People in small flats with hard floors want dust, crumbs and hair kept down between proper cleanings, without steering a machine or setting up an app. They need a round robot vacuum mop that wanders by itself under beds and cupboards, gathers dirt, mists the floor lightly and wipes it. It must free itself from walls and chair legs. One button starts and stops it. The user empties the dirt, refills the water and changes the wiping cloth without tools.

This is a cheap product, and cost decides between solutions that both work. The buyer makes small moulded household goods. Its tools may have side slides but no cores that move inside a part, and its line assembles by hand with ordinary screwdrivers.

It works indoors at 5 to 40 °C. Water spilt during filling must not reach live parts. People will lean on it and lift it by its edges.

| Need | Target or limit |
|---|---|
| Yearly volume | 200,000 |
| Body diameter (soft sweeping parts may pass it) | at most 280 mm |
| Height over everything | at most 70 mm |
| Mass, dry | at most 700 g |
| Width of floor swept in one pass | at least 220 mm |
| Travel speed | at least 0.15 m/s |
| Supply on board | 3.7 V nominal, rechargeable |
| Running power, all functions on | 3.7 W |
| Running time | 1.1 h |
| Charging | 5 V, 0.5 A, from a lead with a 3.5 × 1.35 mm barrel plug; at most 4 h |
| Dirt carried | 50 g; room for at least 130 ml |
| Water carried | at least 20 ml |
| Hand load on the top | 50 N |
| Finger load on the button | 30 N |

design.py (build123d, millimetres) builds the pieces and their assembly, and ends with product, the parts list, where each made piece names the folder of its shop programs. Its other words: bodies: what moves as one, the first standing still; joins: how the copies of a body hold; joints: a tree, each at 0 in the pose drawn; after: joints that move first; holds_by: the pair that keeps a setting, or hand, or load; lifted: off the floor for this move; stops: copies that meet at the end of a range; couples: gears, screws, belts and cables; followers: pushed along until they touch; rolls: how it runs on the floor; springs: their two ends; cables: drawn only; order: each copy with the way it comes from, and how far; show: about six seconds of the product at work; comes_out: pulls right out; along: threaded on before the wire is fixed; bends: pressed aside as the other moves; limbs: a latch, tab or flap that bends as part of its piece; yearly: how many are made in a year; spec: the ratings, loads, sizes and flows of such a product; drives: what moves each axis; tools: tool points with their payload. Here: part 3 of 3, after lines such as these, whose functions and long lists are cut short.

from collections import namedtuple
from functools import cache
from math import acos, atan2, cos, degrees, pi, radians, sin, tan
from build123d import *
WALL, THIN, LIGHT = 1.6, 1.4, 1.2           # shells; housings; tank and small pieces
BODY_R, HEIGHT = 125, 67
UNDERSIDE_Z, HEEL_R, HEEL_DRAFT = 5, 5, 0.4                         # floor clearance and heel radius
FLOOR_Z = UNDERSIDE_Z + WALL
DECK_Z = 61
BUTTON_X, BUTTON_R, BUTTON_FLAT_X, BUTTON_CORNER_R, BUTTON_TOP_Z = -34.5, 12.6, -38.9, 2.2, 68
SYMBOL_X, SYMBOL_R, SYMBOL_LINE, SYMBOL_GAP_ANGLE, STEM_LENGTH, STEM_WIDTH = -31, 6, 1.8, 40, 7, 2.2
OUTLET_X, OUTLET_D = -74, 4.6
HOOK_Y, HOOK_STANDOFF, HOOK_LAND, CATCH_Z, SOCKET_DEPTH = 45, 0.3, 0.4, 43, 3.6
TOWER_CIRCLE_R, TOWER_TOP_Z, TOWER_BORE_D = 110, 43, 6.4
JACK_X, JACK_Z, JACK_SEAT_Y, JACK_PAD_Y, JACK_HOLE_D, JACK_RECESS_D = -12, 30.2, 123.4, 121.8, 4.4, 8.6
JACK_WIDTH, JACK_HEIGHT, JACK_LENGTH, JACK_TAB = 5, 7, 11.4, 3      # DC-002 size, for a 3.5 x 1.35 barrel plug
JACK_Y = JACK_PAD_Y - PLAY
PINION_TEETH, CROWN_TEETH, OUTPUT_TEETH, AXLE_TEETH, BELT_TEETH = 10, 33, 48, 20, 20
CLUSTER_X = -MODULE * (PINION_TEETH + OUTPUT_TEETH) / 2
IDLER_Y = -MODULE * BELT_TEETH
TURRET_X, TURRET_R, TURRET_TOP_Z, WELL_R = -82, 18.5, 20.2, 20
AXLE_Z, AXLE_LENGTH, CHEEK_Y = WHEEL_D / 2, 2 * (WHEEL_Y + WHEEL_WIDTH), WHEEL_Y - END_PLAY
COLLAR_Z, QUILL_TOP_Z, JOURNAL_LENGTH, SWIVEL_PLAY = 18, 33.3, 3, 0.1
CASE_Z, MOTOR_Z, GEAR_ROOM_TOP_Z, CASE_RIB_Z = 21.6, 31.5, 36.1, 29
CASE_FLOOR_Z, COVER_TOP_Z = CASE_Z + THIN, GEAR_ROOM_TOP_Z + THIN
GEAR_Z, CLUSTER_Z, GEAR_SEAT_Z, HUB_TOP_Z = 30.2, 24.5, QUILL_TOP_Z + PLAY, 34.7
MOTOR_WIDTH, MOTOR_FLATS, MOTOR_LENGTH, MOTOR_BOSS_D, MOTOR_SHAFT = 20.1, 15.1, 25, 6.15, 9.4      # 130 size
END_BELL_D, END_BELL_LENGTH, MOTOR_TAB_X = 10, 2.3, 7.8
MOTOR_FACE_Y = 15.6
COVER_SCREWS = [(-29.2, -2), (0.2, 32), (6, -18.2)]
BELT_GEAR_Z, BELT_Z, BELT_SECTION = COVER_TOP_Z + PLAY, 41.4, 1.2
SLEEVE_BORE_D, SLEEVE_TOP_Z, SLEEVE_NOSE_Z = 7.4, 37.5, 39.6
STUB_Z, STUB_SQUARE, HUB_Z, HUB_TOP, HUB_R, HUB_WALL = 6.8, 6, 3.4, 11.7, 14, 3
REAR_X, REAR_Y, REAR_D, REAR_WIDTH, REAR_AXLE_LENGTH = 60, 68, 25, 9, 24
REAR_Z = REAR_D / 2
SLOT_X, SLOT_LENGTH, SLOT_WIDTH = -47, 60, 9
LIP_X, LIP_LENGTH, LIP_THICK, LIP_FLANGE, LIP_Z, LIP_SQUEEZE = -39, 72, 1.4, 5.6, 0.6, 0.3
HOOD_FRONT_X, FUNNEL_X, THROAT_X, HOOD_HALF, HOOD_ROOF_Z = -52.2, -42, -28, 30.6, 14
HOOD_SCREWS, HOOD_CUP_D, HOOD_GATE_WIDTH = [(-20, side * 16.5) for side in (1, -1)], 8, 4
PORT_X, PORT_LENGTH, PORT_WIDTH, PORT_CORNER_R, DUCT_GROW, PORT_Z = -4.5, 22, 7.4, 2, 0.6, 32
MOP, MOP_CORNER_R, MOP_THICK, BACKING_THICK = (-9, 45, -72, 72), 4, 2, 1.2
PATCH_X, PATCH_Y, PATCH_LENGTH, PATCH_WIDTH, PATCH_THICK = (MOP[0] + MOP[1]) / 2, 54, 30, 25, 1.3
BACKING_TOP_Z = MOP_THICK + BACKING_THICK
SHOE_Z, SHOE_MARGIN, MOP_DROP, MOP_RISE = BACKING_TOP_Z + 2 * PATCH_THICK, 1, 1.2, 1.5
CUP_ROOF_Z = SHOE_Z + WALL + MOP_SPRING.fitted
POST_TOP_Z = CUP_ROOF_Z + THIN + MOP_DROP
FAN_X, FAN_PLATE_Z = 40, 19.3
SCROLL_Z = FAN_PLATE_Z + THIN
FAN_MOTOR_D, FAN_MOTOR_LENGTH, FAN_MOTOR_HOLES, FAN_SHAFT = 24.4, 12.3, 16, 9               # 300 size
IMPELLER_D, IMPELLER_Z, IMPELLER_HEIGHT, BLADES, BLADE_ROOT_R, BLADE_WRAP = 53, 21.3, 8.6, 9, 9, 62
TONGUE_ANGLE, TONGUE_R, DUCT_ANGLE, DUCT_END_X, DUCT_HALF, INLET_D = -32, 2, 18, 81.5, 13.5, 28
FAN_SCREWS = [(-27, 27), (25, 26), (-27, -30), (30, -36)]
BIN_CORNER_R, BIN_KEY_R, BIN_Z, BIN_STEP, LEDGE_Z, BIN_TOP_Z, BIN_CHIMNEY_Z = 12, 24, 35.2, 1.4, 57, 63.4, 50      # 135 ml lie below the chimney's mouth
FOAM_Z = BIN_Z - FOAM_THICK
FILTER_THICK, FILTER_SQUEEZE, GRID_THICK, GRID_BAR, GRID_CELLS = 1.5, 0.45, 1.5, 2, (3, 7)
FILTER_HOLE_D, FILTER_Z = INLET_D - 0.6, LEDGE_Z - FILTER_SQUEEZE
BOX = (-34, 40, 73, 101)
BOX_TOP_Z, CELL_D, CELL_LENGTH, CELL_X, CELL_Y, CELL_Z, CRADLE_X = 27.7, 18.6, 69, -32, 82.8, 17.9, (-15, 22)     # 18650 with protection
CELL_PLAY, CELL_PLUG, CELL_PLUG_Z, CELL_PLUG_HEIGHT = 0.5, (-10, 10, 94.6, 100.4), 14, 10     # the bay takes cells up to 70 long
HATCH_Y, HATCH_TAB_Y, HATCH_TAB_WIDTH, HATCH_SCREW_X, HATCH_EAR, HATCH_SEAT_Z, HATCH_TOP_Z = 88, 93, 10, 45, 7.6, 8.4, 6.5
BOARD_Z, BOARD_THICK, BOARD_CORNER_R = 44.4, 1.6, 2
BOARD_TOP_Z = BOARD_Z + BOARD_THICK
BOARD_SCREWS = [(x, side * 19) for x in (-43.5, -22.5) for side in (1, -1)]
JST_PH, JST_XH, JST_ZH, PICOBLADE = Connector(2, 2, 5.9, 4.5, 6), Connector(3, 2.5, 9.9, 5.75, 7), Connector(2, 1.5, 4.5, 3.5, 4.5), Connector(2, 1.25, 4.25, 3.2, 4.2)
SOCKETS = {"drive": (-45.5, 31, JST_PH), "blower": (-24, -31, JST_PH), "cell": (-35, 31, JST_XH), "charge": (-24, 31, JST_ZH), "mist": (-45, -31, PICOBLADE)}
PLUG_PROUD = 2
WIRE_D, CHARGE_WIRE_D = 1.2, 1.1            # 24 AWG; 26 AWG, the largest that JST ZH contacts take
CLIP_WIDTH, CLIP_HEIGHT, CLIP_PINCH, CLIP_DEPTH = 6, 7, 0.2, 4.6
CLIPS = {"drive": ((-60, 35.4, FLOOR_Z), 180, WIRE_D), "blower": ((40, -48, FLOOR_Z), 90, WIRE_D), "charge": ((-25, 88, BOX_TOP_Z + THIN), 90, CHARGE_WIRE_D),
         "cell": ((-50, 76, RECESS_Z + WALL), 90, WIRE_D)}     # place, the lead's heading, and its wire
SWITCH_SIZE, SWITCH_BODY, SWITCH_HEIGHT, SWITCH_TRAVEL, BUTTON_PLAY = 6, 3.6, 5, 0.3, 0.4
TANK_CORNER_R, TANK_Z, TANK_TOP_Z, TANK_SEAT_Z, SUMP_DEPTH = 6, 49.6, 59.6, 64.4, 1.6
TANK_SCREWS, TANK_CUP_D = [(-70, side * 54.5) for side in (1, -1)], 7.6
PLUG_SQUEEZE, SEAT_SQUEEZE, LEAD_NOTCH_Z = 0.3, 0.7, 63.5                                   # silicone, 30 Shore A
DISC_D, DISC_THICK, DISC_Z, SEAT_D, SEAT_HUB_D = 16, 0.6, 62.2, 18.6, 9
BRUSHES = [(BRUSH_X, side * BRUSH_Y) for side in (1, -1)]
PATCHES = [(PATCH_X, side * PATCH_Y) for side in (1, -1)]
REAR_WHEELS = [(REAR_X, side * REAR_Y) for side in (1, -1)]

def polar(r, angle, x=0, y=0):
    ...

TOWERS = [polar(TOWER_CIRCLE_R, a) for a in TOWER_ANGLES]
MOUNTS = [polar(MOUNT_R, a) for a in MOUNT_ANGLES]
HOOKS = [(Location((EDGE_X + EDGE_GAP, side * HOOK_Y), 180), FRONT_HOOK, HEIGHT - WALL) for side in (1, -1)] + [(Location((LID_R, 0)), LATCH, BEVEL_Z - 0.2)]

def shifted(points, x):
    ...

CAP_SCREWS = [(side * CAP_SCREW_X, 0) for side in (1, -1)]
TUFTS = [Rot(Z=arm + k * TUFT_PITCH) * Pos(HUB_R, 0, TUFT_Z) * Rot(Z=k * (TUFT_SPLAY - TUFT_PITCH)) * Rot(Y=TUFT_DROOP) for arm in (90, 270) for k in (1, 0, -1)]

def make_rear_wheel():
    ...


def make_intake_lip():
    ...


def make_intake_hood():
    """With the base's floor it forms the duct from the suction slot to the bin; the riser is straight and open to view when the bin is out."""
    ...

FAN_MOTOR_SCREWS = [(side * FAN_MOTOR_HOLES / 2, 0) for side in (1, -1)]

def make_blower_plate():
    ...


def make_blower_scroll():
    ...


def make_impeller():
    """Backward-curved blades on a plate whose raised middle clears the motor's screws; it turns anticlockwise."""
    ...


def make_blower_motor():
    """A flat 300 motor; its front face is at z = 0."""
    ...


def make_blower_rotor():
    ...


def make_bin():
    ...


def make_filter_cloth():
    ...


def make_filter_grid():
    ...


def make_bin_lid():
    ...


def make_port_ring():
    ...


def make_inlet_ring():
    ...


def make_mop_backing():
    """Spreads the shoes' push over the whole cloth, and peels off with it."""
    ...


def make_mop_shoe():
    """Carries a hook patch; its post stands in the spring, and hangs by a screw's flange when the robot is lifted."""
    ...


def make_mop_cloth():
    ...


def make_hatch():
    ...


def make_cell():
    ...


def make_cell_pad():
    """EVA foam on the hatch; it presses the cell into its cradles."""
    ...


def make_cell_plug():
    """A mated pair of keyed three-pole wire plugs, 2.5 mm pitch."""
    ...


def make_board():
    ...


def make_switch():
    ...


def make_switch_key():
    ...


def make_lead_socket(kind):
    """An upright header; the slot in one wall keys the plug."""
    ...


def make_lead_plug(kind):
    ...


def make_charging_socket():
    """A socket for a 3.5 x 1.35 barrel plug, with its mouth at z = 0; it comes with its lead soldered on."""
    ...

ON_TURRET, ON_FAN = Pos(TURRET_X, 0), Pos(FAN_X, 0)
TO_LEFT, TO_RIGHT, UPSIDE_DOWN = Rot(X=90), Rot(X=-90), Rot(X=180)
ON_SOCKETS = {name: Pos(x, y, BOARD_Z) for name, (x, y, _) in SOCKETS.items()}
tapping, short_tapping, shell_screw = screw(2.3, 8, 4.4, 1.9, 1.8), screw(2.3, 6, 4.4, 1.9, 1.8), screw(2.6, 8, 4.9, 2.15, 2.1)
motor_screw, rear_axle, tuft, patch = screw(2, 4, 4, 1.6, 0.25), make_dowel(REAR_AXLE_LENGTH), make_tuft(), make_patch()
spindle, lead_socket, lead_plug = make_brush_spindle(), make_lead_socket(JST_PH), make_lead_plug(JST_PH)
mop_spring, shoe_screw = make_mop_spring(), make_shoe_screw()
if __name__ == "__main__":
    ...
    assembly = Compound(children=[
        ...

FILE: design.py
        *[Pos(x, y, REAR_Z) * TO_LEFT * make_rear_wheel() for x, y in REAR_WHEELS],  # Rear wheel
        *[Pos(x, y + REAR_AXLE_LENGTH / 2, REAR_Z) * TO_LEFT * rear_axle for x, y in REAR_WHEELS],  # Rear axle
        Pos(LIP_X, 0) * make_intake_lip(),  # Intake lip-1
        Location() * make_intake_hood(),  # Intake hood-1
        ON_FAN * make_blower_plate(),  # Blower plate-1
        ON_FAN * make_blower_scroll(),  # Blower scroll-1
        Pos(FAN_X, 0, FAN_PLATE_Z) * make_blower_motor(),  # Blower motor-1
        Pos(FAN_X, 0, FAN_PLATE_Z) * make_blower_rotor(),  # Blower rotor-1
        Pos(FAN_X, 0, IMPELLER_Z) * make_impeller(),  # Impeller-1
        Pos(0, 0, FOAM_Z) * make_port_ring(),  # Port ring-1
        Pos(FAN_X, 0, FOAM_Z) * make_inlet_ring(),  # Inlet ring-1
        Location() * make_bin(),  # Bin-1
        Pos(Z=FILTER_Z) * make_filter_cloth(),  # Filter cloth-1
        Pos(Z=FILTER_Z + FILTER_THICK) * make_filter_grid(),  # Filter grid-1
        Location() * make_bin_lid(),  # Bin lid-1
        *[Pos(x, y, SHOE_Z) * make_mop_shoe() for x, y in PATCHES],  # Mop shoe
        *[Pos(x, y, SHOE_Z + WALL) * mop_spring for x, y in PATCHES],  # Mop spring
        *[Pos(x, y, POST_TOP_Z) * shoe_screw for x, y in PATCHES],  # Shoe screw
        *[Pos(x, y, SHOE_Z - PATCH_THICK) * patch for x, y in PATCHES],  # Hook patch
        *[Pos(x, y, BACKING_TOP_Z) * patch for x, y in PATCHES],  # Loop patch
        Pos(Z=MOP_THICK) * make_mop_backing(),  # Mop backing-1
        Location() * make_mop_cloth(),  # Mop cloth-1
        Pos(CELL_X, CELL_Y, CELL_Z) * Rot(Y=90) * make_cell(),  # Cell-1
        Pos(0, (CELL_PLUG[2] + CELL_PLUG[3]) / 2, CELL_PLUG_Z) * make_cell_plug(),  # Cell plug-1
        Location() * make_hatch(),  # Battery hatch-1
        Pos(Z=HATCH_TOP_Z) * make_cell_pad(),  # Cell pad-1
        Pos(Z=BOARD_Z) * make_board(),  # Board-1
        Pos(SYMBOL_X, 0, BOARD_TOP_Z) * make_switch(),  # Switch-1
        Pos(SYMBOL_X, 0, BOARD_TOP_Z) * make_switch_key(),  # Switch key-1
        *[ON_SOCKETS[name] * lead_socket for name in ("drive", "blower")],  # Lead socket
        *[ON_SOCKETS[name] * lead_plug for name in ("drive", "blower")],  # Lead plug
        ON_SOCKETS["cell"] * make_lead_socket(JST_XH),  # Supply socket-1
        ON_SOCKETS["cell"] * make_lead_plug(JST_XH),  # Supply plug-1
        ON_SOCKETS["charge"] * make_lead_socket(JST_ZH),  # Input socket-1
        ON_SOCKETS["charge"] * make_lead_plug(JST_ZH),  # Input plug-1
        ON_SOCKETS["mist"] * make_lead_socket(PICOBLADE),  # Mist socket-1
        ON_SOCKETS["mist"] * make_lead_plug(PICOBLADE),  # Mist plug-1
        Pos(JACK_X, JACK_Y, JACK_Z) * TO_RIGHT * make_charging_socket(),  # Charging socket-1

        *[Pos(x, y, TOWER_TOP_Z - WALL) * UPSIDE_DOWN * shell_screw for x, y in TOWERS],  # Shell screw
        *[Pos(FAN_X + x, y, SCROLL_Z) * motor_screw for x, y in FAN_MOTOR_SCREWS],  # Motor screw
        *[Pos(x, y, AXLE_Z - THIN) * UPSIDE_DOWN * tapping for x, y in shifted(CAP_SCREWS, TURRET_X)],  # Screw
        *[Pos(x, y, MOTOR_Z + THIN) * tapping for x, y in shifted(COVER_SCREWS, TURRET_X)],  # Screw
        *[Pos(x, y, CASE_FLOOR_Z) * tapping for x, y in shifted(MOUNTS, TURRET_X)],  # Screw
        *[Pos(x, y, HOOD_ROOF_Z + THIN) * tapping for x, y in HOOD_SCREWS],  # Screw
        *[Pos(x, y, SCROLL_Z + THIN) * tapping for x, y in shifted(FAN_SCREWS, FAN_X)],  # Screw
        *[Pos(x, y, BOARD_Z) * UPSIDE_DOWN * tapping for x, y in BOARD_SCREWS],  # Screw
        *[Pos(x, y, TANK_TOP_Z - THIN) * UPSIDE_DOWN * short_tapping for x, y in TANK_SCREWS],  # Tank screw
        *[Pos(x, y, STUB_Z - THIN) * UPSIDE_DOWN * short_tapping for x, y in BRUSHES],  # Brush screw
        Pos(HATCH_SCREW_X, HATCH_Y, HATCH_SEAT_Z - THIN) * UPSIDE_DOWN * tapping,  # Screw
    ])


# ---- The product
def made(folder, material, finish):
    return {"folder": folder, "material": material, "finish": finish}


def bought(name, material, finish, grams, **more):
    return {"bought": name, "material": material, "finish": finish, "grams": grams, **more}


def copies(name, first, last=None):
    """copies("Tyre", 2) are both tyres; copies("Screw", 3, 5) are the third to the fifth."""
    return [f"{name}-{k}" for k in (range(first, last + 1) if last else range(1, first + 1))]


def put(names, way=None, travel=30, **more):
    return {"put": [names] if isinstance(names, str) else names, **({"from": list(way), "travel": travel} if way else {}), **more}


def hinge(name, on, at, axis):
    return {"name": name, "type": "hinge", "on": on, "moves": name, "at": list(at), "axis": list(axis)}


UP, DOWN, LEFT, RIGHT, BACK = (0, 0, 1), (0, 0, -1), (0, -1, 0), (0, 1, 0), (1, 0, 0)


def lead(d, colour, leaves, arrives, *points):
    """A wire that leaves one terminal, passes smoothly through the points and arrives at the other."""
    at = [Vector(p) for p in points]
    legs = [(b - a).normalized() for a, b in zip(at, at[1:])]
    ways = [Vector(leaves), *(a + b for a, b in zip(legs, legs[1:])), Vector(arrives)]
    return {"d": d, "finish": f"{colour} plastic", "through": [["frame", list(p), list(way.normalized())] for p, way in zip(at, ways)]}


def from_plug(name, pole):
    """Where a wire leaves a plug under the board; the poles are +1, -1, and 0 between them."""
    x, y, kind = SOCKETS[name]
    return x - pole * kind.pitch * (kind.poles - 1) / 2, y, BOARD_Z - kind.height - PLUG_PROUD


def loop(rise, z, *points):
    """Points of one wire in a lead that lies level; rise counts wires from the lead's middle."""
    return [(x, y, z + rise * (WIRE_D + 0.1)) for x, y in points]


def clipped(rise, name):
    (x, y, z), heading, _ = CLIPS[name]
    return loop(rise, z + CLIP_HEIGHT - CLIP_DEPTH / 2, *(polar(along, heading, x, y) for along in (-5, 0, 5)))


def cell_wiring(pole, colour):
    """One of the cell's three wires, from the board to the plug in the battery box, and on to the cell."""
    y, z = (CELL_PLUG[2] + CELL_PLUG[3]) / 2, CELL_PLUG_Z + pole * JST_XH.pitch
    return [
        lead(WIRE_D, colour, DOWN, BACK, from_plug("cell", pole), (-32 - 1.5 * pole, 32, 26 - pole), *loop(-pole, 21, (-18, 38), (0, 42), (7, 52), (0, 61), (-30, 61), (-44, 63)),
             *clipped(-pole, "cell"), (-48, 91, 18 - 1.5 * pole), (-34, y, 16 - 2 * pole), (CELL_PLUG[0], y, 2 * CELL_PLUG_Z - z)),
        lead(WIRE_D, colour, BACK, (3, -1, 0), (CELL_PLUG[1], y, 2 * CELL_PLUG_Z - z), (CRADLE_X[1] + 3, y, 15 - 2 * pole), (CELL_X + CELL_LENGTH - 2, CELL_Y + CELL_D / 2, CELL_Z - 1.3 * pole)),
    ]


def wiring(pole, colour):
    """One wire of each pair. Four leads lie in loops under the bin's well, so that the upper shell can stand open beside the base."""
    rise = pole / 2
    tab_x, tab_y = TURRET_X + CLUSTER_X - pole * MOTOR_TAB_X, MOTOR_FACE_Y + MOTOR_LENGTH + 3
    jack_y, jack_z = JACK_Y - JACK_LENGTH - JACK_TAB + 0.5, JACK_Z + pole * 1.5
    fan_x, fan_y, fan_z = FAN_X - pole * 3, -FAN_MOTOR_D / 2 - 2.5, FAN_PLATE_Z - FAN_MOTOR_LENGTH + 2.25
    disc_x, disc_z, notch_z = OUTLET_X + pole * 0.42, DISC_Z + DISC_THICK + 0.4, LEAD_NOTCH_Z + 0.4
    return [
        lead(WIRE_D, colour, DOWN, UP, from_plug("drive", pole), (-43 - pole, 31, 24 - rise), *loop(-rise, 16, (-32, 38)), *loop(-rise, 13, (-29, 56)), *loop(-rise, 11, (-16, 65), (-5, 54), (-12, 41), (-30, 35.4)),
             *clipped(-rise, "drive"), (-74, 40 - rise, 14 - pole), (tab_x + 7, 45 - pole, MOTOR_Z - 8.5), (tab_x, tab_y, MOTOR_Z - 0.25)),
        lead(WIRE_D, colour, DOWN, RIGHT, from_plug("blower", pole), (-24 - pole, -37 - pole, 25), *loop(rise, 12, (-22, -60)), *loop(rise, 10, (-12, -92), (12, -100), (36, -82)), *clipped(rise, "blower"),
             (fan_x, fan_y - 12, fan_z + 0.5 + rise), (fan_x, fan_y, fan_z)),
        lead(CHARGE_WIRE_D, colour, DOWN, BACK, from_plug("charge", pole), (-22 - pole, 33 + pole, 31), *loop(rise, 27, (-6, 39), (25, 39), (38, 51), (25, 63), (-10, 63)), *loop(rise, 32, (-24, 72)), *clipped(rise, "charge"),
             (-24 - rise, 101, 33 + pole), (-19, 106.5, 31.5 + 1.3 * pole), (JACK_X - 1, jack_y, jack_z)),
        # the mist disc's lead hangs in a drip loop beside the board
        lead(0.8, colour, DOWN, (0, 3, -1), from_plug("mist", pole), (-47 - rise, -32, 32 + rise), (-50 + rise, -37, 33), (-49.6 + rise, -40, 43), (-49.6 + rise, -38, 58.5),
             (-55, -31 + pole, 63.2), (-68, -24 + pole, 63.6), (disc_x, -14, notch_z), (disc_x, -10, notch_z), (disc_x, -7.5, notch_z), (disc_x, -4, disc_z)),
    ]


WHITE, BLACK, NATURAL, POM = "white plastic", "black plastic", "#ecebe4 plastic", "acetal (POM)"
DRIVE_MOTOR = "brushed DC motor 130, 3.7 V 1.2 W, 6500 rpm at 0.7 mN m, knurled shaft"
BLOWER_MOTOR = "brushed DC motor 300, 3.7 V 1.6 W, 10000 rpm at 1 mN m, knurled shaft"      # a fan winding of 2.5 ohms and 2.5 mN m/A, with carbon brushes
SWITCH, FASTENER = "tactile switch 6 x 6 x 5, 1.6 N, 12 V 50 mA", "self-adhesive hook-and-loop fastener 25 x 30"
CONNECTORS = {"Lead": "JST PH 2-pole connector, 2 A", "Supply": "JST XH 3-pole connector, 3 A", "Input": "JST ZH 2-pole connector, 1 A", "Mist": "Molex PicoBlade 2-pole connector, 1 A 125 V"}
PAIRS = [[f"{name} socket-{k}", f"{name} plug-{k}"] for name, k in (("Lead", 1), ("Lead", 2), ("Supply", 1), ("Input", 1), ("Mist", 1))]
SHAFT_RATIO, CLUSTER_RATIO, MOTOR_RATIO = AXLE_TEETH / PINION_TEETH, OUTPUT_TEETH / PINION_TEETH, CROWN_TEETH / PINION_TEETH
MOTOR_RPM = 6500
AXLE_SPEED = 6 * MOTOR_RPM / (SHAFT_RATIO * CLUSTER_RATIO * MOTOR_RATIO)       # 205 rpm, 0.19 m/s; the belts turn the brushes at 147 rpm
LID_LIFT, BIN_LIFT = 70, 40
HOOKS_BENT = {"hook 1": 3.6, "hook 2": 3.6, "hook 3": 4.4}

product = {
    "name": "Round robot vacuum mop",
    "yearly": 200000,
    "pieces": {
        "Base": made("base", "ABS", WHITE),
        "Upper shell": made("upper_shell", "ABS", WHITE),
        "Lid": made("lid", "ABS", "#a9a9ab plastic"),
        "Button": made("button", "ABS", "#333335 plastic"),
        "Light guide": made("light_guide", "PC", "#3038e8 plastic"),
        "Filler plug": made("filler_plug", "silicone", WHITE),
        "Tank": made("tank", "ABS", NATURAL),
        "Tank lid": made("tank_lid", "ABS", NATURAL),
        "Wick spring": made("wick_spring", "stainless steel 304", "stainless steel"),
        "Disc seat": made("disc_seat", "silicone", "#c8c8c8 plastic"),
        "Gearbox case": made("gearbox_case", "PA6", BLACK),
        "Gearbox cover": made("gearbox_cover", "PA6", BLACK),
        "Pinion": made("pinion", POM, NATURAL),
        "Cluster gear": made("cluster_gear", "PA6", NATURAL),
        "Output gear": made("output_gear", POM, NATURAL),
        "Belt gear": made("belt_gear", POM, NATURAL),
        "Idler gear": made("idler_gear", "PA6", NATURAL),
        "Axle crown": made("axle_crown", "PA6", NATURAL),
        "Turret shaft": made("turret_shaft", "stainless steel 304", "stainless steel"),
        "Drive axle": made("drive_axle", "stainless steel 304", "stainless steel"),
        "Idler pin": made("idler_pin", "stainless steel 304", "stainless steel"),
        "Brush spindle": made("brush_spindle", "stainless steel 304", "stainless steel"),
        "Turret": made("turret", POM, BLACK),
        "Turret cap": made("turret_cap", POM, BLACK),
        "Drive wheel": made("drive_wheel", POM, NATURAL),
        "Tyre": made("tyre", "rubber NR", "grey rubber"),
        "Brush pulley": made("brush_pulley", POM, NATURAL),
        "Brush stub": made("brush_stub", POM, BLACK),
        "Brush hub": made("brush_hub", "PP", BLACK),
        "Rear wheel": made("rear_wheel", "PP", BLACK),
        "Intake lip": made("intake_lip", "TPE", "dark grey rubber"),
        "Intake hood": made("intake_hood", "ABS", BLACK),
        "Blower plate": made("blower_plate", "ABS", BLACK),
        "Blower scroll": made("blower_scroll", "ABS", BLACK),
        "Impeller": made("impeller", "PA6", BLACK),
        "Port ring": made("port_ring", "foam", "dark grey foam"),
        "Inlet ring": made("inlet_ring", "foam", "dark grey foam"),
        "Bin": made("bin", "ABS", BLACK),
        "Bin lid": made("bin_lid", "ABS", BLACK),
        "Filter grid": made("filter_grid", "ABS", BLACK),
        "Filter cloth": made("filter_cloth", "felt", "white felt"),
        "Mop cloth": made("mop_cloth", "felt", "white felt"),
        "Mop backing": made("mop_backing", "ABS", WHITE),
        "Mop shoe": made("mop_shoe", "ABS", WHITE),
        "Mop spring": made("mop_spring", "stainless steel 304", "stainless steel"),
        "Cell pad": made("cell_pad", "foam", "dark grey foam"),
        "Battery hatch": made("hatch", "ABS", WHITE),
        "Board": made("board", "FR4", "green"),
        "Drive motor": bought(DRIVE_MOTOR, "steel", "zinc steel", 17),
        "Drive rotor": bought(DRIVE_MOTOR, "steel", "steel", 0.9),
        "Blower motor": bought(BLOWER_MOTOR, "steel", "zinc steel", 21, threads=[{"male": False, "d": 2, "pitch": 0.4, "from": [x, y, 0], "to": [x, y, -3.5]} for x, y in FAN_MOTOR_SCREWS]),
        "Blower rotor": bought(BLOWER_MOTOR, "steel", "steel", 0.5),
        "Cell": bought("Li-ion cell 18650, 3.7 V 1200 mAh, with protection circuit and thermistor", "steel", "#2f6fd0 plastic", 38),
        "Cell plug": bought("JST XH 3-pole wire plug and socket, 3 A", "PA6", "red plastic", 0.8),
        "Mist disc": bought("piezo mist disc 16, 110 kHz 1 W", "stainless steel", "blackened steel", 0.6),
        "Wick": bought("cotton wick 6", "felt", "white felt", 0.1),
        "Right belt": bought("square rubber belt 1.2 x 175", "rubber", "black rubber", 0.3),
        "Left belt": bought("square rubber belt 1.2 x 155", "rubber", "black rubber", 0.3),
        "Tuft": bought("nylon bristle bundle 2.2 x 50", "PA6", BLACK, 0.15, flexible=True),
        "Hook patch": bought(FASTENER, "fabric", "light grey fabric", 0.3),
        "Loop patch": bought(FASTENER, "fabric", "light grey fabric", 0.3),
        "Switch": bought(SWITCH, "PA6", BLACK, 0.2),
        "Switch key": bought(SWITCH, "PA6", BLACK, 0.05),
        **{f"{name} {half}": bought(unit, "PA6", NATURAL, 0.15) for name, unit in CONNECTORS.items() for half in ("socket", "plug")},
        "Charging socket": bought("DC socket 3.5 x 1.35, 5 V 1 A", "PA6", BLACK, 0.8),
        "Cluster dowel": {"bought": "ISO2338 2x14"},
        "Rear axle": {"bought": "ISO2338 2x24"},
        "Screw": {"bought": "TAPPING 2.3x8"},
        "Tank screw": {"bought": "TAPPING 2.3x6"},
        "Shell screw": {"bought": "TAPPING 2.6x8"},
        "Brush screw": {"bought": "TAPPING 2.3x6"},
        "Shoe screw": bought("flange-head tapping screw 2.3 x 6", "steel", "zinc steel", 0.4, threads=[{"male": True, "d": 2.3, "pitch": -1, "from": [0, 0, 0], "to": [0, 0, -6]}]),
        "Motor screw": {"bought": "ISO7045 M2x4"},      # with a nylon locking patch
    },
    "bodies": {
        "frame": ["Base-1"],
        "turret": ["Turret-1", "Turret cap-1", *copies("Screw", 2)],
        "axle": ["Drive axle-1", "Axle crown-1", *copies("Drive wheel", 2), *copies("Tyre", 2)],
        "turret shaft": ["Turret shaft-1", "Pinion-2", "Output gear-1", "Belt gear-1"],
        "cluster": ["Cluster gear-1"],
        "drive rotor": ["Drive rotor-1", "Pinion-1"],
        "idler": ["Idler gear-1"],
        # each brush is keyed on its stub's square, so its screw carries no torque
        "right brush": ["Brush spindle-1", "Brush pulley-1", "Brush stub-1", "Brush hub-1", "Brush screw-1", *copies("Tuft", 6)],
        "left brush": ["Brush spindle-2", "Brush pulley-2", "Brush stub-2", "Brush hub-2", "Brush screw-2", *copies("Tuft", 7, 12)],
        "impeller": ["Blower rotor-1", "Impeller-1"],
        "right wheel": ["Rear wheel-1"],
        "left wheel": ["Rear wheel-2"],
        "button": ["Button-1", "Light guide-1"],
        "key": ["Switch key-1"],
        "lid": ["Lid-1"],
        "bin": ["Bin-1", "Bin lid-1", "Filter grid-1", "Filter cloth-1", "Port ring-1", "Inlet ring-1"],
        "mop": ["Mop cloth-1", "Mop backing-1", *[name for piece in ("Mop shoe", "Shoe screw", "Hook patch", "Loop patch") for name in copies(piece, 2)]],
    },
    "joins": [
        *[[gear, "Turret shaft-1", "press"] for gear in ("Pinion-2", "Output gear-1", "Belt gear-1")],
        *[[part, "Drive axle-1", "press"] for part in ("Axle crown-1", *copies("Drive wheel", 2))],
        ["Pinion-1", "Drive rotor-1", "press"], ["Impeller-1", "Blower rotor-1", "press"],
        ["Idler pin-1", "Gearbox cover-1", "press"],
        *[[f"{part}-{k}", f"Brush spindle-{k}", "press"] for part in ("Brush pulley", "Brush stub") for k in (1, 2)],
        *[[f"Tyre-{k}", f"Drive wheel-{k}", "press"] for k in (1, 2)],      # stretched on over the ridge
        *[[name, f"Brush hub-{1 + k // len(TUFTS)}", "stake"] for k, name in enumerate(copies("Tuft", 12))],
        *[[name, "Base-1", "snap"] for name in copies("Rear axle", 2)],
        ["Tank lid-1", "Tank-1", "weld"], ["Disc seat-1", "Tank lid-1", "press"], ["Filler plug-1", "Tank lid-1", "press"],
        ["Light guide-1", "Button-1", "glue"], ["Filter cloth-1", "Filter grid-1", "glue"], ["Bin lid-1", "Bin-1", "snap"],
        ["Port ring-1", "Bin-1", "glue"], ["Inlet ring-1", "Bin-1", "glue"], ["Cell pad-1", "Battery hatch-1", "glue"],
        *[[f"Hook patch-{k}", f"Mop shoe-{k}", "glue"] for k in (1, 2)], *[[name, "Mop backing-1", "glue"] for name in ("Mop cloth-1", *copies("Loop patch", 2))],
        *[[name, "Board-1", "solder"] for name in ("Switch-1", *(socket for socket, _ in PAIRS))],
    ],
    "joints": [
        hinge("turret", "frame", (TURRET_X, 0, COLLAR_Z), UP),
        hinge("axle", "turret", (TURRET_X, 0, AXLE_Z), LEFT),
        hinge("turret shaft", "frame", (TURRET_X, 0, GEAR_Z), UP),
        hinge("cluster", "frame", (TURRET_X + CLUSTER_X, 0, GEAR_Z), UP),
        hinge("drive rotor", "frame", (TURRET_X + CLUSTER_X, MOTOR_FACE_Y, MOTOR_Z), LEFT),
        hinge("idler", "frame", (TURRET_X, IDLER_Y, BELT_GEAR_Z), UP),
        hinge("right brush", "frame", (*BRUSHES[0], SLEEVE_TOP_Z), UP),
        hinge("left brush", "frame", (*BRUSHES[1], SLEEVE_TOP_Z), UP),
        hinge("impeller", "frame", (FAN_X, 0, IMPELLER_Z), UP),
        hinge("right wheel", "frame", (*REAR_WHEELS[0], REAR_Z), LEFT),
        hinge("left wheel", "frame", (*REAR_WHEELS[1], REAR_Z), LEFT),
        {"name": "button", "type": "slide", "on": "frame", "moves": "button", "at": [SYMBOL_X, 0, DECK_Z], "axis": DOWN, "range": [-BUTTON_PLAY, SWITCH_TRAVEL], "holds_by": "hand"},
        {"name": "key", "type": "slide", "on": "frame", "moves": "key", "at": [SYMBOL_X, 0, BOARD_TOP_Z], "axis": DOWN, "range": [0, SWITCH_TRAVEL]},
        {"name": "mop", "type": "slide", "on": "frame", "moves": "mop", "at": [PATCH_X, 0, SHOE_Z], "axis": UP, "range": [-MOP_DROP, MOP_RISE], "holds_by": "load", "lifted": True},
        {"name": "lid", "type": "slide", "on": "frame", "moves": "lid", "at": [0, 0, DECK_Z], "axis": UP, "range": [0, LID_LIFT], "comes_out": True, "holds_by": "hand", "after": HOOKS_BENT},
        {"name": "bin", "type": "slide", "on": "frame", "moves": "bin", "at": [FAN_X, 0, BIN_Z], "axis": UP, "range": [0, BIN_LIFT], "comes_out": True, "holds_by": "hand", "after": {"lid": LID_LIFT}},
    ],
    "limbs": [
        {"name": name, "of": "Lid-1", "at": list((place * Pos(-hook.thick / 2, 0, root)).position), "axis": list(place.y_axis.direction), "range": [0, bend],
         "box": [[place.position.X + side * 2, place.position.Y + side * (hook.width / 2 + 1), z] for side, z in ((-1, CATCH_Z - hook.nose - hook.tail - 1), (1, root))]}
        for (name, bend), (place, hook, root) in zip(HOOKS_BENT.items(), HOOKS)
    ],
    "stops": [
        {"joint": "button", "at": -BUTTON_PLAY, "between": ["Light guide-1", "Upper shell-1"]},
        {"joint": "key", "at": SWITCH_TRAVEL, "between": ["Switch key-1", "Switch-1"]},
        {"joint": "mop", "at": -MOP_DROP, "between": ["Shoe screw-1", "Base-1"]},
        {"joint": "mop", "at": MOP_RISE, "between": ["Mop shoe-1", "Base-1"]},
        {"joint": "lid", "at": 0, "between": ["Lid-1", "Upper shell-1"]},
        {"joint": "bin", "at": 0, "between": ["Bin-1", "Upper shell-1"]},
    ],
    "springs": [{"copy": f"Mop spring-{k}", "from": ["mop", [x, y, SHOE_Z + WALL]], "to": ["frame", [x, y, CUP_ROOF_Z]]} for k, (x, y) in enumerate(PATCHES, 1)],
    "followers": [{"joint": "key", "between": ["Switch key-1", "Light guide-1"], "toward": -1}],
    "bends": [[name, "Intake lip-1"] for name in copies("Tuft", 12)],      # the tips flick past the lip's ends and leave their dirt at the slot
    "couples": [
        {"follows": "turret shaft", "drive": "axle", "ratio": SHAFT_RATIO, "between": ["Pinion-2", "Axle crown-1"]},
        {"follows": "cluster", "drive": "turret shaft", "ratio": -CLUSTER_RATIO, "between": ["Cluster gear-1", "Output gear-1"]},
        {"follows": "drive rotor", "drive": "cluster", "ratio": -MOTOR_RATIO, "between": ["Pinion-1", "Cluster gear-1"]},
        {"follows": "idler", "drive": "turret shaft", "ratio": -1, "between": ["Idler gear-1", "Belt gear-1"]},
        {"follows": "right brush", "drive": "turret shaft", "between": ["Brush pulley-1", "Belt gear-1"], "belt": "Right belt-1"},
        {"follows": "left brush", "drive": "idler", "between": ["Brush pulley-2", "Idler gear-1"], "belt": "Left belt-1"},
    ],
    "rolls": {"along": [-1, 0, 0], "wheels": [["axle", "Tyre-1", "Tyre-2"], ["right wheel", "Rear wheel-1"], ["left wheel", "Rear wheel-2"]], "driven_by": "axle"},
    # Rolling takes about 4 mN m at the axle and the mop 3 more; the two tyres on one axle keep the heading.
    # Against a wall they slip, and 11 mN m on the shaft, against 3 of drag in the swivel, walk the turret round at about 100 rpm.
    "drives": [
        {"joint": "axle", "by": ["Drive motor-1", "Drive rotor-1"], "rated": 0.012, "peak": 0.045, "speed": round(AXLE_SPEED), "with": "turret"},
        {"joint": "impeller", "by": ["Blower motor-1", "Blower rotor-1"], "rated": 0.001, "peak": 0.003, "speed": 60000},
    ],
    "tools": [{"on": "Bin-1", "at": [FAN_X, 0, BIN_CHIMNEY_Z], "payload_kg": 0.05}],
    # Rails: 3.7 V from the cell, 1 A running and 2.7 A with both motors stalled, on 24 AWG wire and 3 A plugs (BT1), behind a 3 A fuse.
    # 5 V at 0.5 A from the charging socket (J2), on 26 AWG wire, through a resettable fuse, a clamp and a diode to the charger; the cell's thermistor, on BT1's third pole, stops it below 0 and above 45 C.
    # Drive motor, 0.35 A, 1.25 A stalled: transistor Q1, socket J3. Blower motor, 0.45 A, 1.25 A stalled: Q2, J4. Mist disc, 0.2 A from the cell: Q3 and its tapped coil, 80 V at 110 kHz, J5.
    # The controller reads a shunt under each transistor: it switches off when a motor takes over 0.9 A for a second, tunes the disc by its current, and stops it when that shows it dry.
    # The button is on the board; through the controller it switches all three transistors off. There are no encoders or brakes.
    "cables": wiring(1, "red") + wiring(-1, "black") + cell_wiring(1, "red") + cell_wiring(0, "black") + cell_wiring(-1, "yellow"),
    # The groups gearbox, blower, tank, board, filter, mop, spindles and brushes come ready-made from suppliers.
    # Foam rings, cell pad and hook patches have self-adhesive backs, and a die-cut tape joins the button to its light guide.
    "order": [
        {"group": "axle", "steps": [
            put("Drive axle-1"), put("Axle crown-1", RIGHT), put("Drive wheel-1", RIGHT), put("Drive wheel-2", LEFT), put("Tyre-1", RIGHT), put("Tyre-2", LEFT)]},
        {"group": "shaft", "steps": [put("Turret shaft-1"), put("Pinion-2", DOWN)]},
        {"group": "motor", "steps": [put(["Drive motor-1", "Drive rotor-1"]), put("Pinion-1", LEFT)]},
        {"group": "gearbox", "steps": [
            put("Gearbox case-1"), put("Cluster dowel-1", UP), put("Turret-1", DOWN), put("@shaft", DOWN, 50), put("Cluster gear-1", UP), put("Output gear-1", UP), put("@motor", UP),
            put("Gearbox cover-1", UP), put(copies("Screw", 3, 5), UP), put("Belt gear-1", UP), put("Idler gear-1", UP), put("Idler pin-1", UP),
            put("@axle", DOWN), put("Turret cap-1", DOWN), put(copies("Screw", 2), DOWN)]},
        {"group": "blower", "steps": [
            put("Blower plate-1"), put(["Blower motor-1", "Blower rotor-1"], DOWN), put(copies("Motor screw", 2), UP), put("Impeller-1", UP)]},
        {"group": "mister", "steps": [put("Disc seat-1"), put("Mist disc-1", UP)]},
        {"group": "tank", "steps": [put("Tank-1"), put("Tank lid-1", UP), put("Wick spring-1", UP), put("Wick-1", UP), put("@mister", UP)]},
        # the plugs belong to their leads and go in last, with the upper shell open beside the base
        {"group": "board", "steps": [
            put("Board-1"), put(["Switch-1", "Switch key-1"], UP), *[put(pair, DOWN) for pair in PAIRS]]},
        {"group": "top", "steps": [
            put("Upper shell-1"), put("@tank", DOWN, 50), put(copies("Tank screw", 2), DOWN, 50), put("Light guide-1", DOWN, 50), put("Button-1", UP),
            put("@board", DOWN), put(copies("Screw", 15, 18), DOWN)]},
        {"group": "filter", "steps": [put("Filter grid-1"), put("Filter cloth-1", DOWN)]},
        {"group": "bin", "steps": [put("Bin-1"), put(["Port ring-1", "Inlet ring-1"], DOWN), put("@filter", UP), put("Bin lid-1", UP)]},
        {"group": "hatch", "steps": [put("Battery hatch-1"), put("Cell pad-1", UP)]},
        # the hook patches stay on the shoes, and the mop peels off them with its loop patches
        {"group": "mop", "steps": [put("Mop backing-1"), put("Mop cloth-1", DOWN), *[put([f"Loop patch-{k}", f"Hook patch-{k}"], UP) for k in (1, 2)]]},
        *[group for k in (1, 2) for group in (
            {"group": f"wheel {k}", "steps": [put(f"Rear wheel-{k}"), put(f"Rear axle-{k}", RIGHT)]},
            {"group": f"shoe {k}", "steps": [put(f"Mop shoe-{k}"), put(f"Mop spring-{k}", UP)]},
            {"group": f"spindle {k}", "steps": [put(f"Brush spindle-{k}"), put(f"Brush stub-{k}", DOWN)]},
            {"group": f"brush {k}", "steps": [put(f"Brush hub-{k}"), *[put(f"Tuft-{n + 1}", in_place="threaded") for n in range(6 * k - 6, 6 * k)]]})],
        put("Base-1"), put("@wheel 1", DOWN), put("@wheel 2", DOWN),
        put("@shoe 1", DOWN), put("@shoe 2", DOWN), put(copies("Shoe screw", 2), UP), put("Charging socket-1", UP),
        put("Intake lip-1", UP, 50), put("Intake hood-1", UP, 50), put(copies("Screw", 9, 10), UP),
        put("@spindle 1", DOWN, 50), put("@spindle 2", DOWN, 50), put(copies("Brush pulley", 2), UP),
        put("@gearbox", UP, 50), put(copies("Screw", 6, 8), UP),
        put("Right belt-1", in_place="wound"), put("Left belt-1", in_place="wound"),      # endless, and stretched over the pulleys by 7%
        put("@blower", UP, 50), put("Blower scroll-1", UP), put(copies("Screw", 11, 14), UP),
        put("@top", UP), put(copies("Shell screw", 6), DOWN, 50),
        put("Cell plug-1", DOWN), put("Cell-1", DOWN),
        put("@hatch", turn={"at": [BOX[0], HATCH_TAB_Y, UNDERSIDE_Z], "axis": RIGHT, "angle": 12}, path=[[5, 0, -1], [0, 0, -20]]), put("Screw-19", DOWN),
        put("@bin", UP, 50), put("Lid-1", UP, 50), put("Filler plug-1", UP), put("@mop", DOWN), put("@brush 1", DOWN), put("@brush 2", DOWN), put(copies("Brush screw", 2), DOWN),
    ],
    "show": [
        {"move": {"button": SWITCH_TRAVEL}, "seconds": 0.2},
        {"move": {"button": 0}, "light": True, "seconds": 0.2},
        {"move": {"axle": 1440, "impeller": 7200}, "seconds": 2, "steady": True},
        {"move": {"turret": 360, "impeller": 9360}, "seconds": 0.6, "steady": True},
        {"move": {"axle": 2520, "impeller": 14760}, "seconds": 1.5, "steady": True},
        {"move": HOOKS_BENT, "seconds": 0.2},
        {"move": {"lid": LID_LIFT}, "seconds": 0.7},
        {"move": {"bin": BIN_LIFT}, "seconds": 0.7},
    ],
    "spec": {
        "size": [2 * BODY_R, 2 * BODY_R, BUTTON_TOP_Z], "grams": 650, "volts": 3.7, "watts": 3.7, "run_hours": 1.1,
        "loads": [{"joint": "axle", "newton_metres": 0.045}, {"on": "Button-1", "newtons": 30, "way": DOWN}, {"on": "Lid-1", "newtons": 50, "way": DOWN}],
        "flows": [{"of": "air", "bar": 0.004, "in": [SLOT_X, 0, FLOOR_Z], "out": [PORT_X, 0, BIN_CHIMNEY_Z], "bore": 6},
                  {"of": "air", "bar": 0.004, "in": [FAN_X, 0, LEDGE_Z - 2], "out": [FAN_X + DUCT_END_X - 2, 0, (SCROLL_Z + PORT_Z) / 2], "bore": 3}],
    },
}
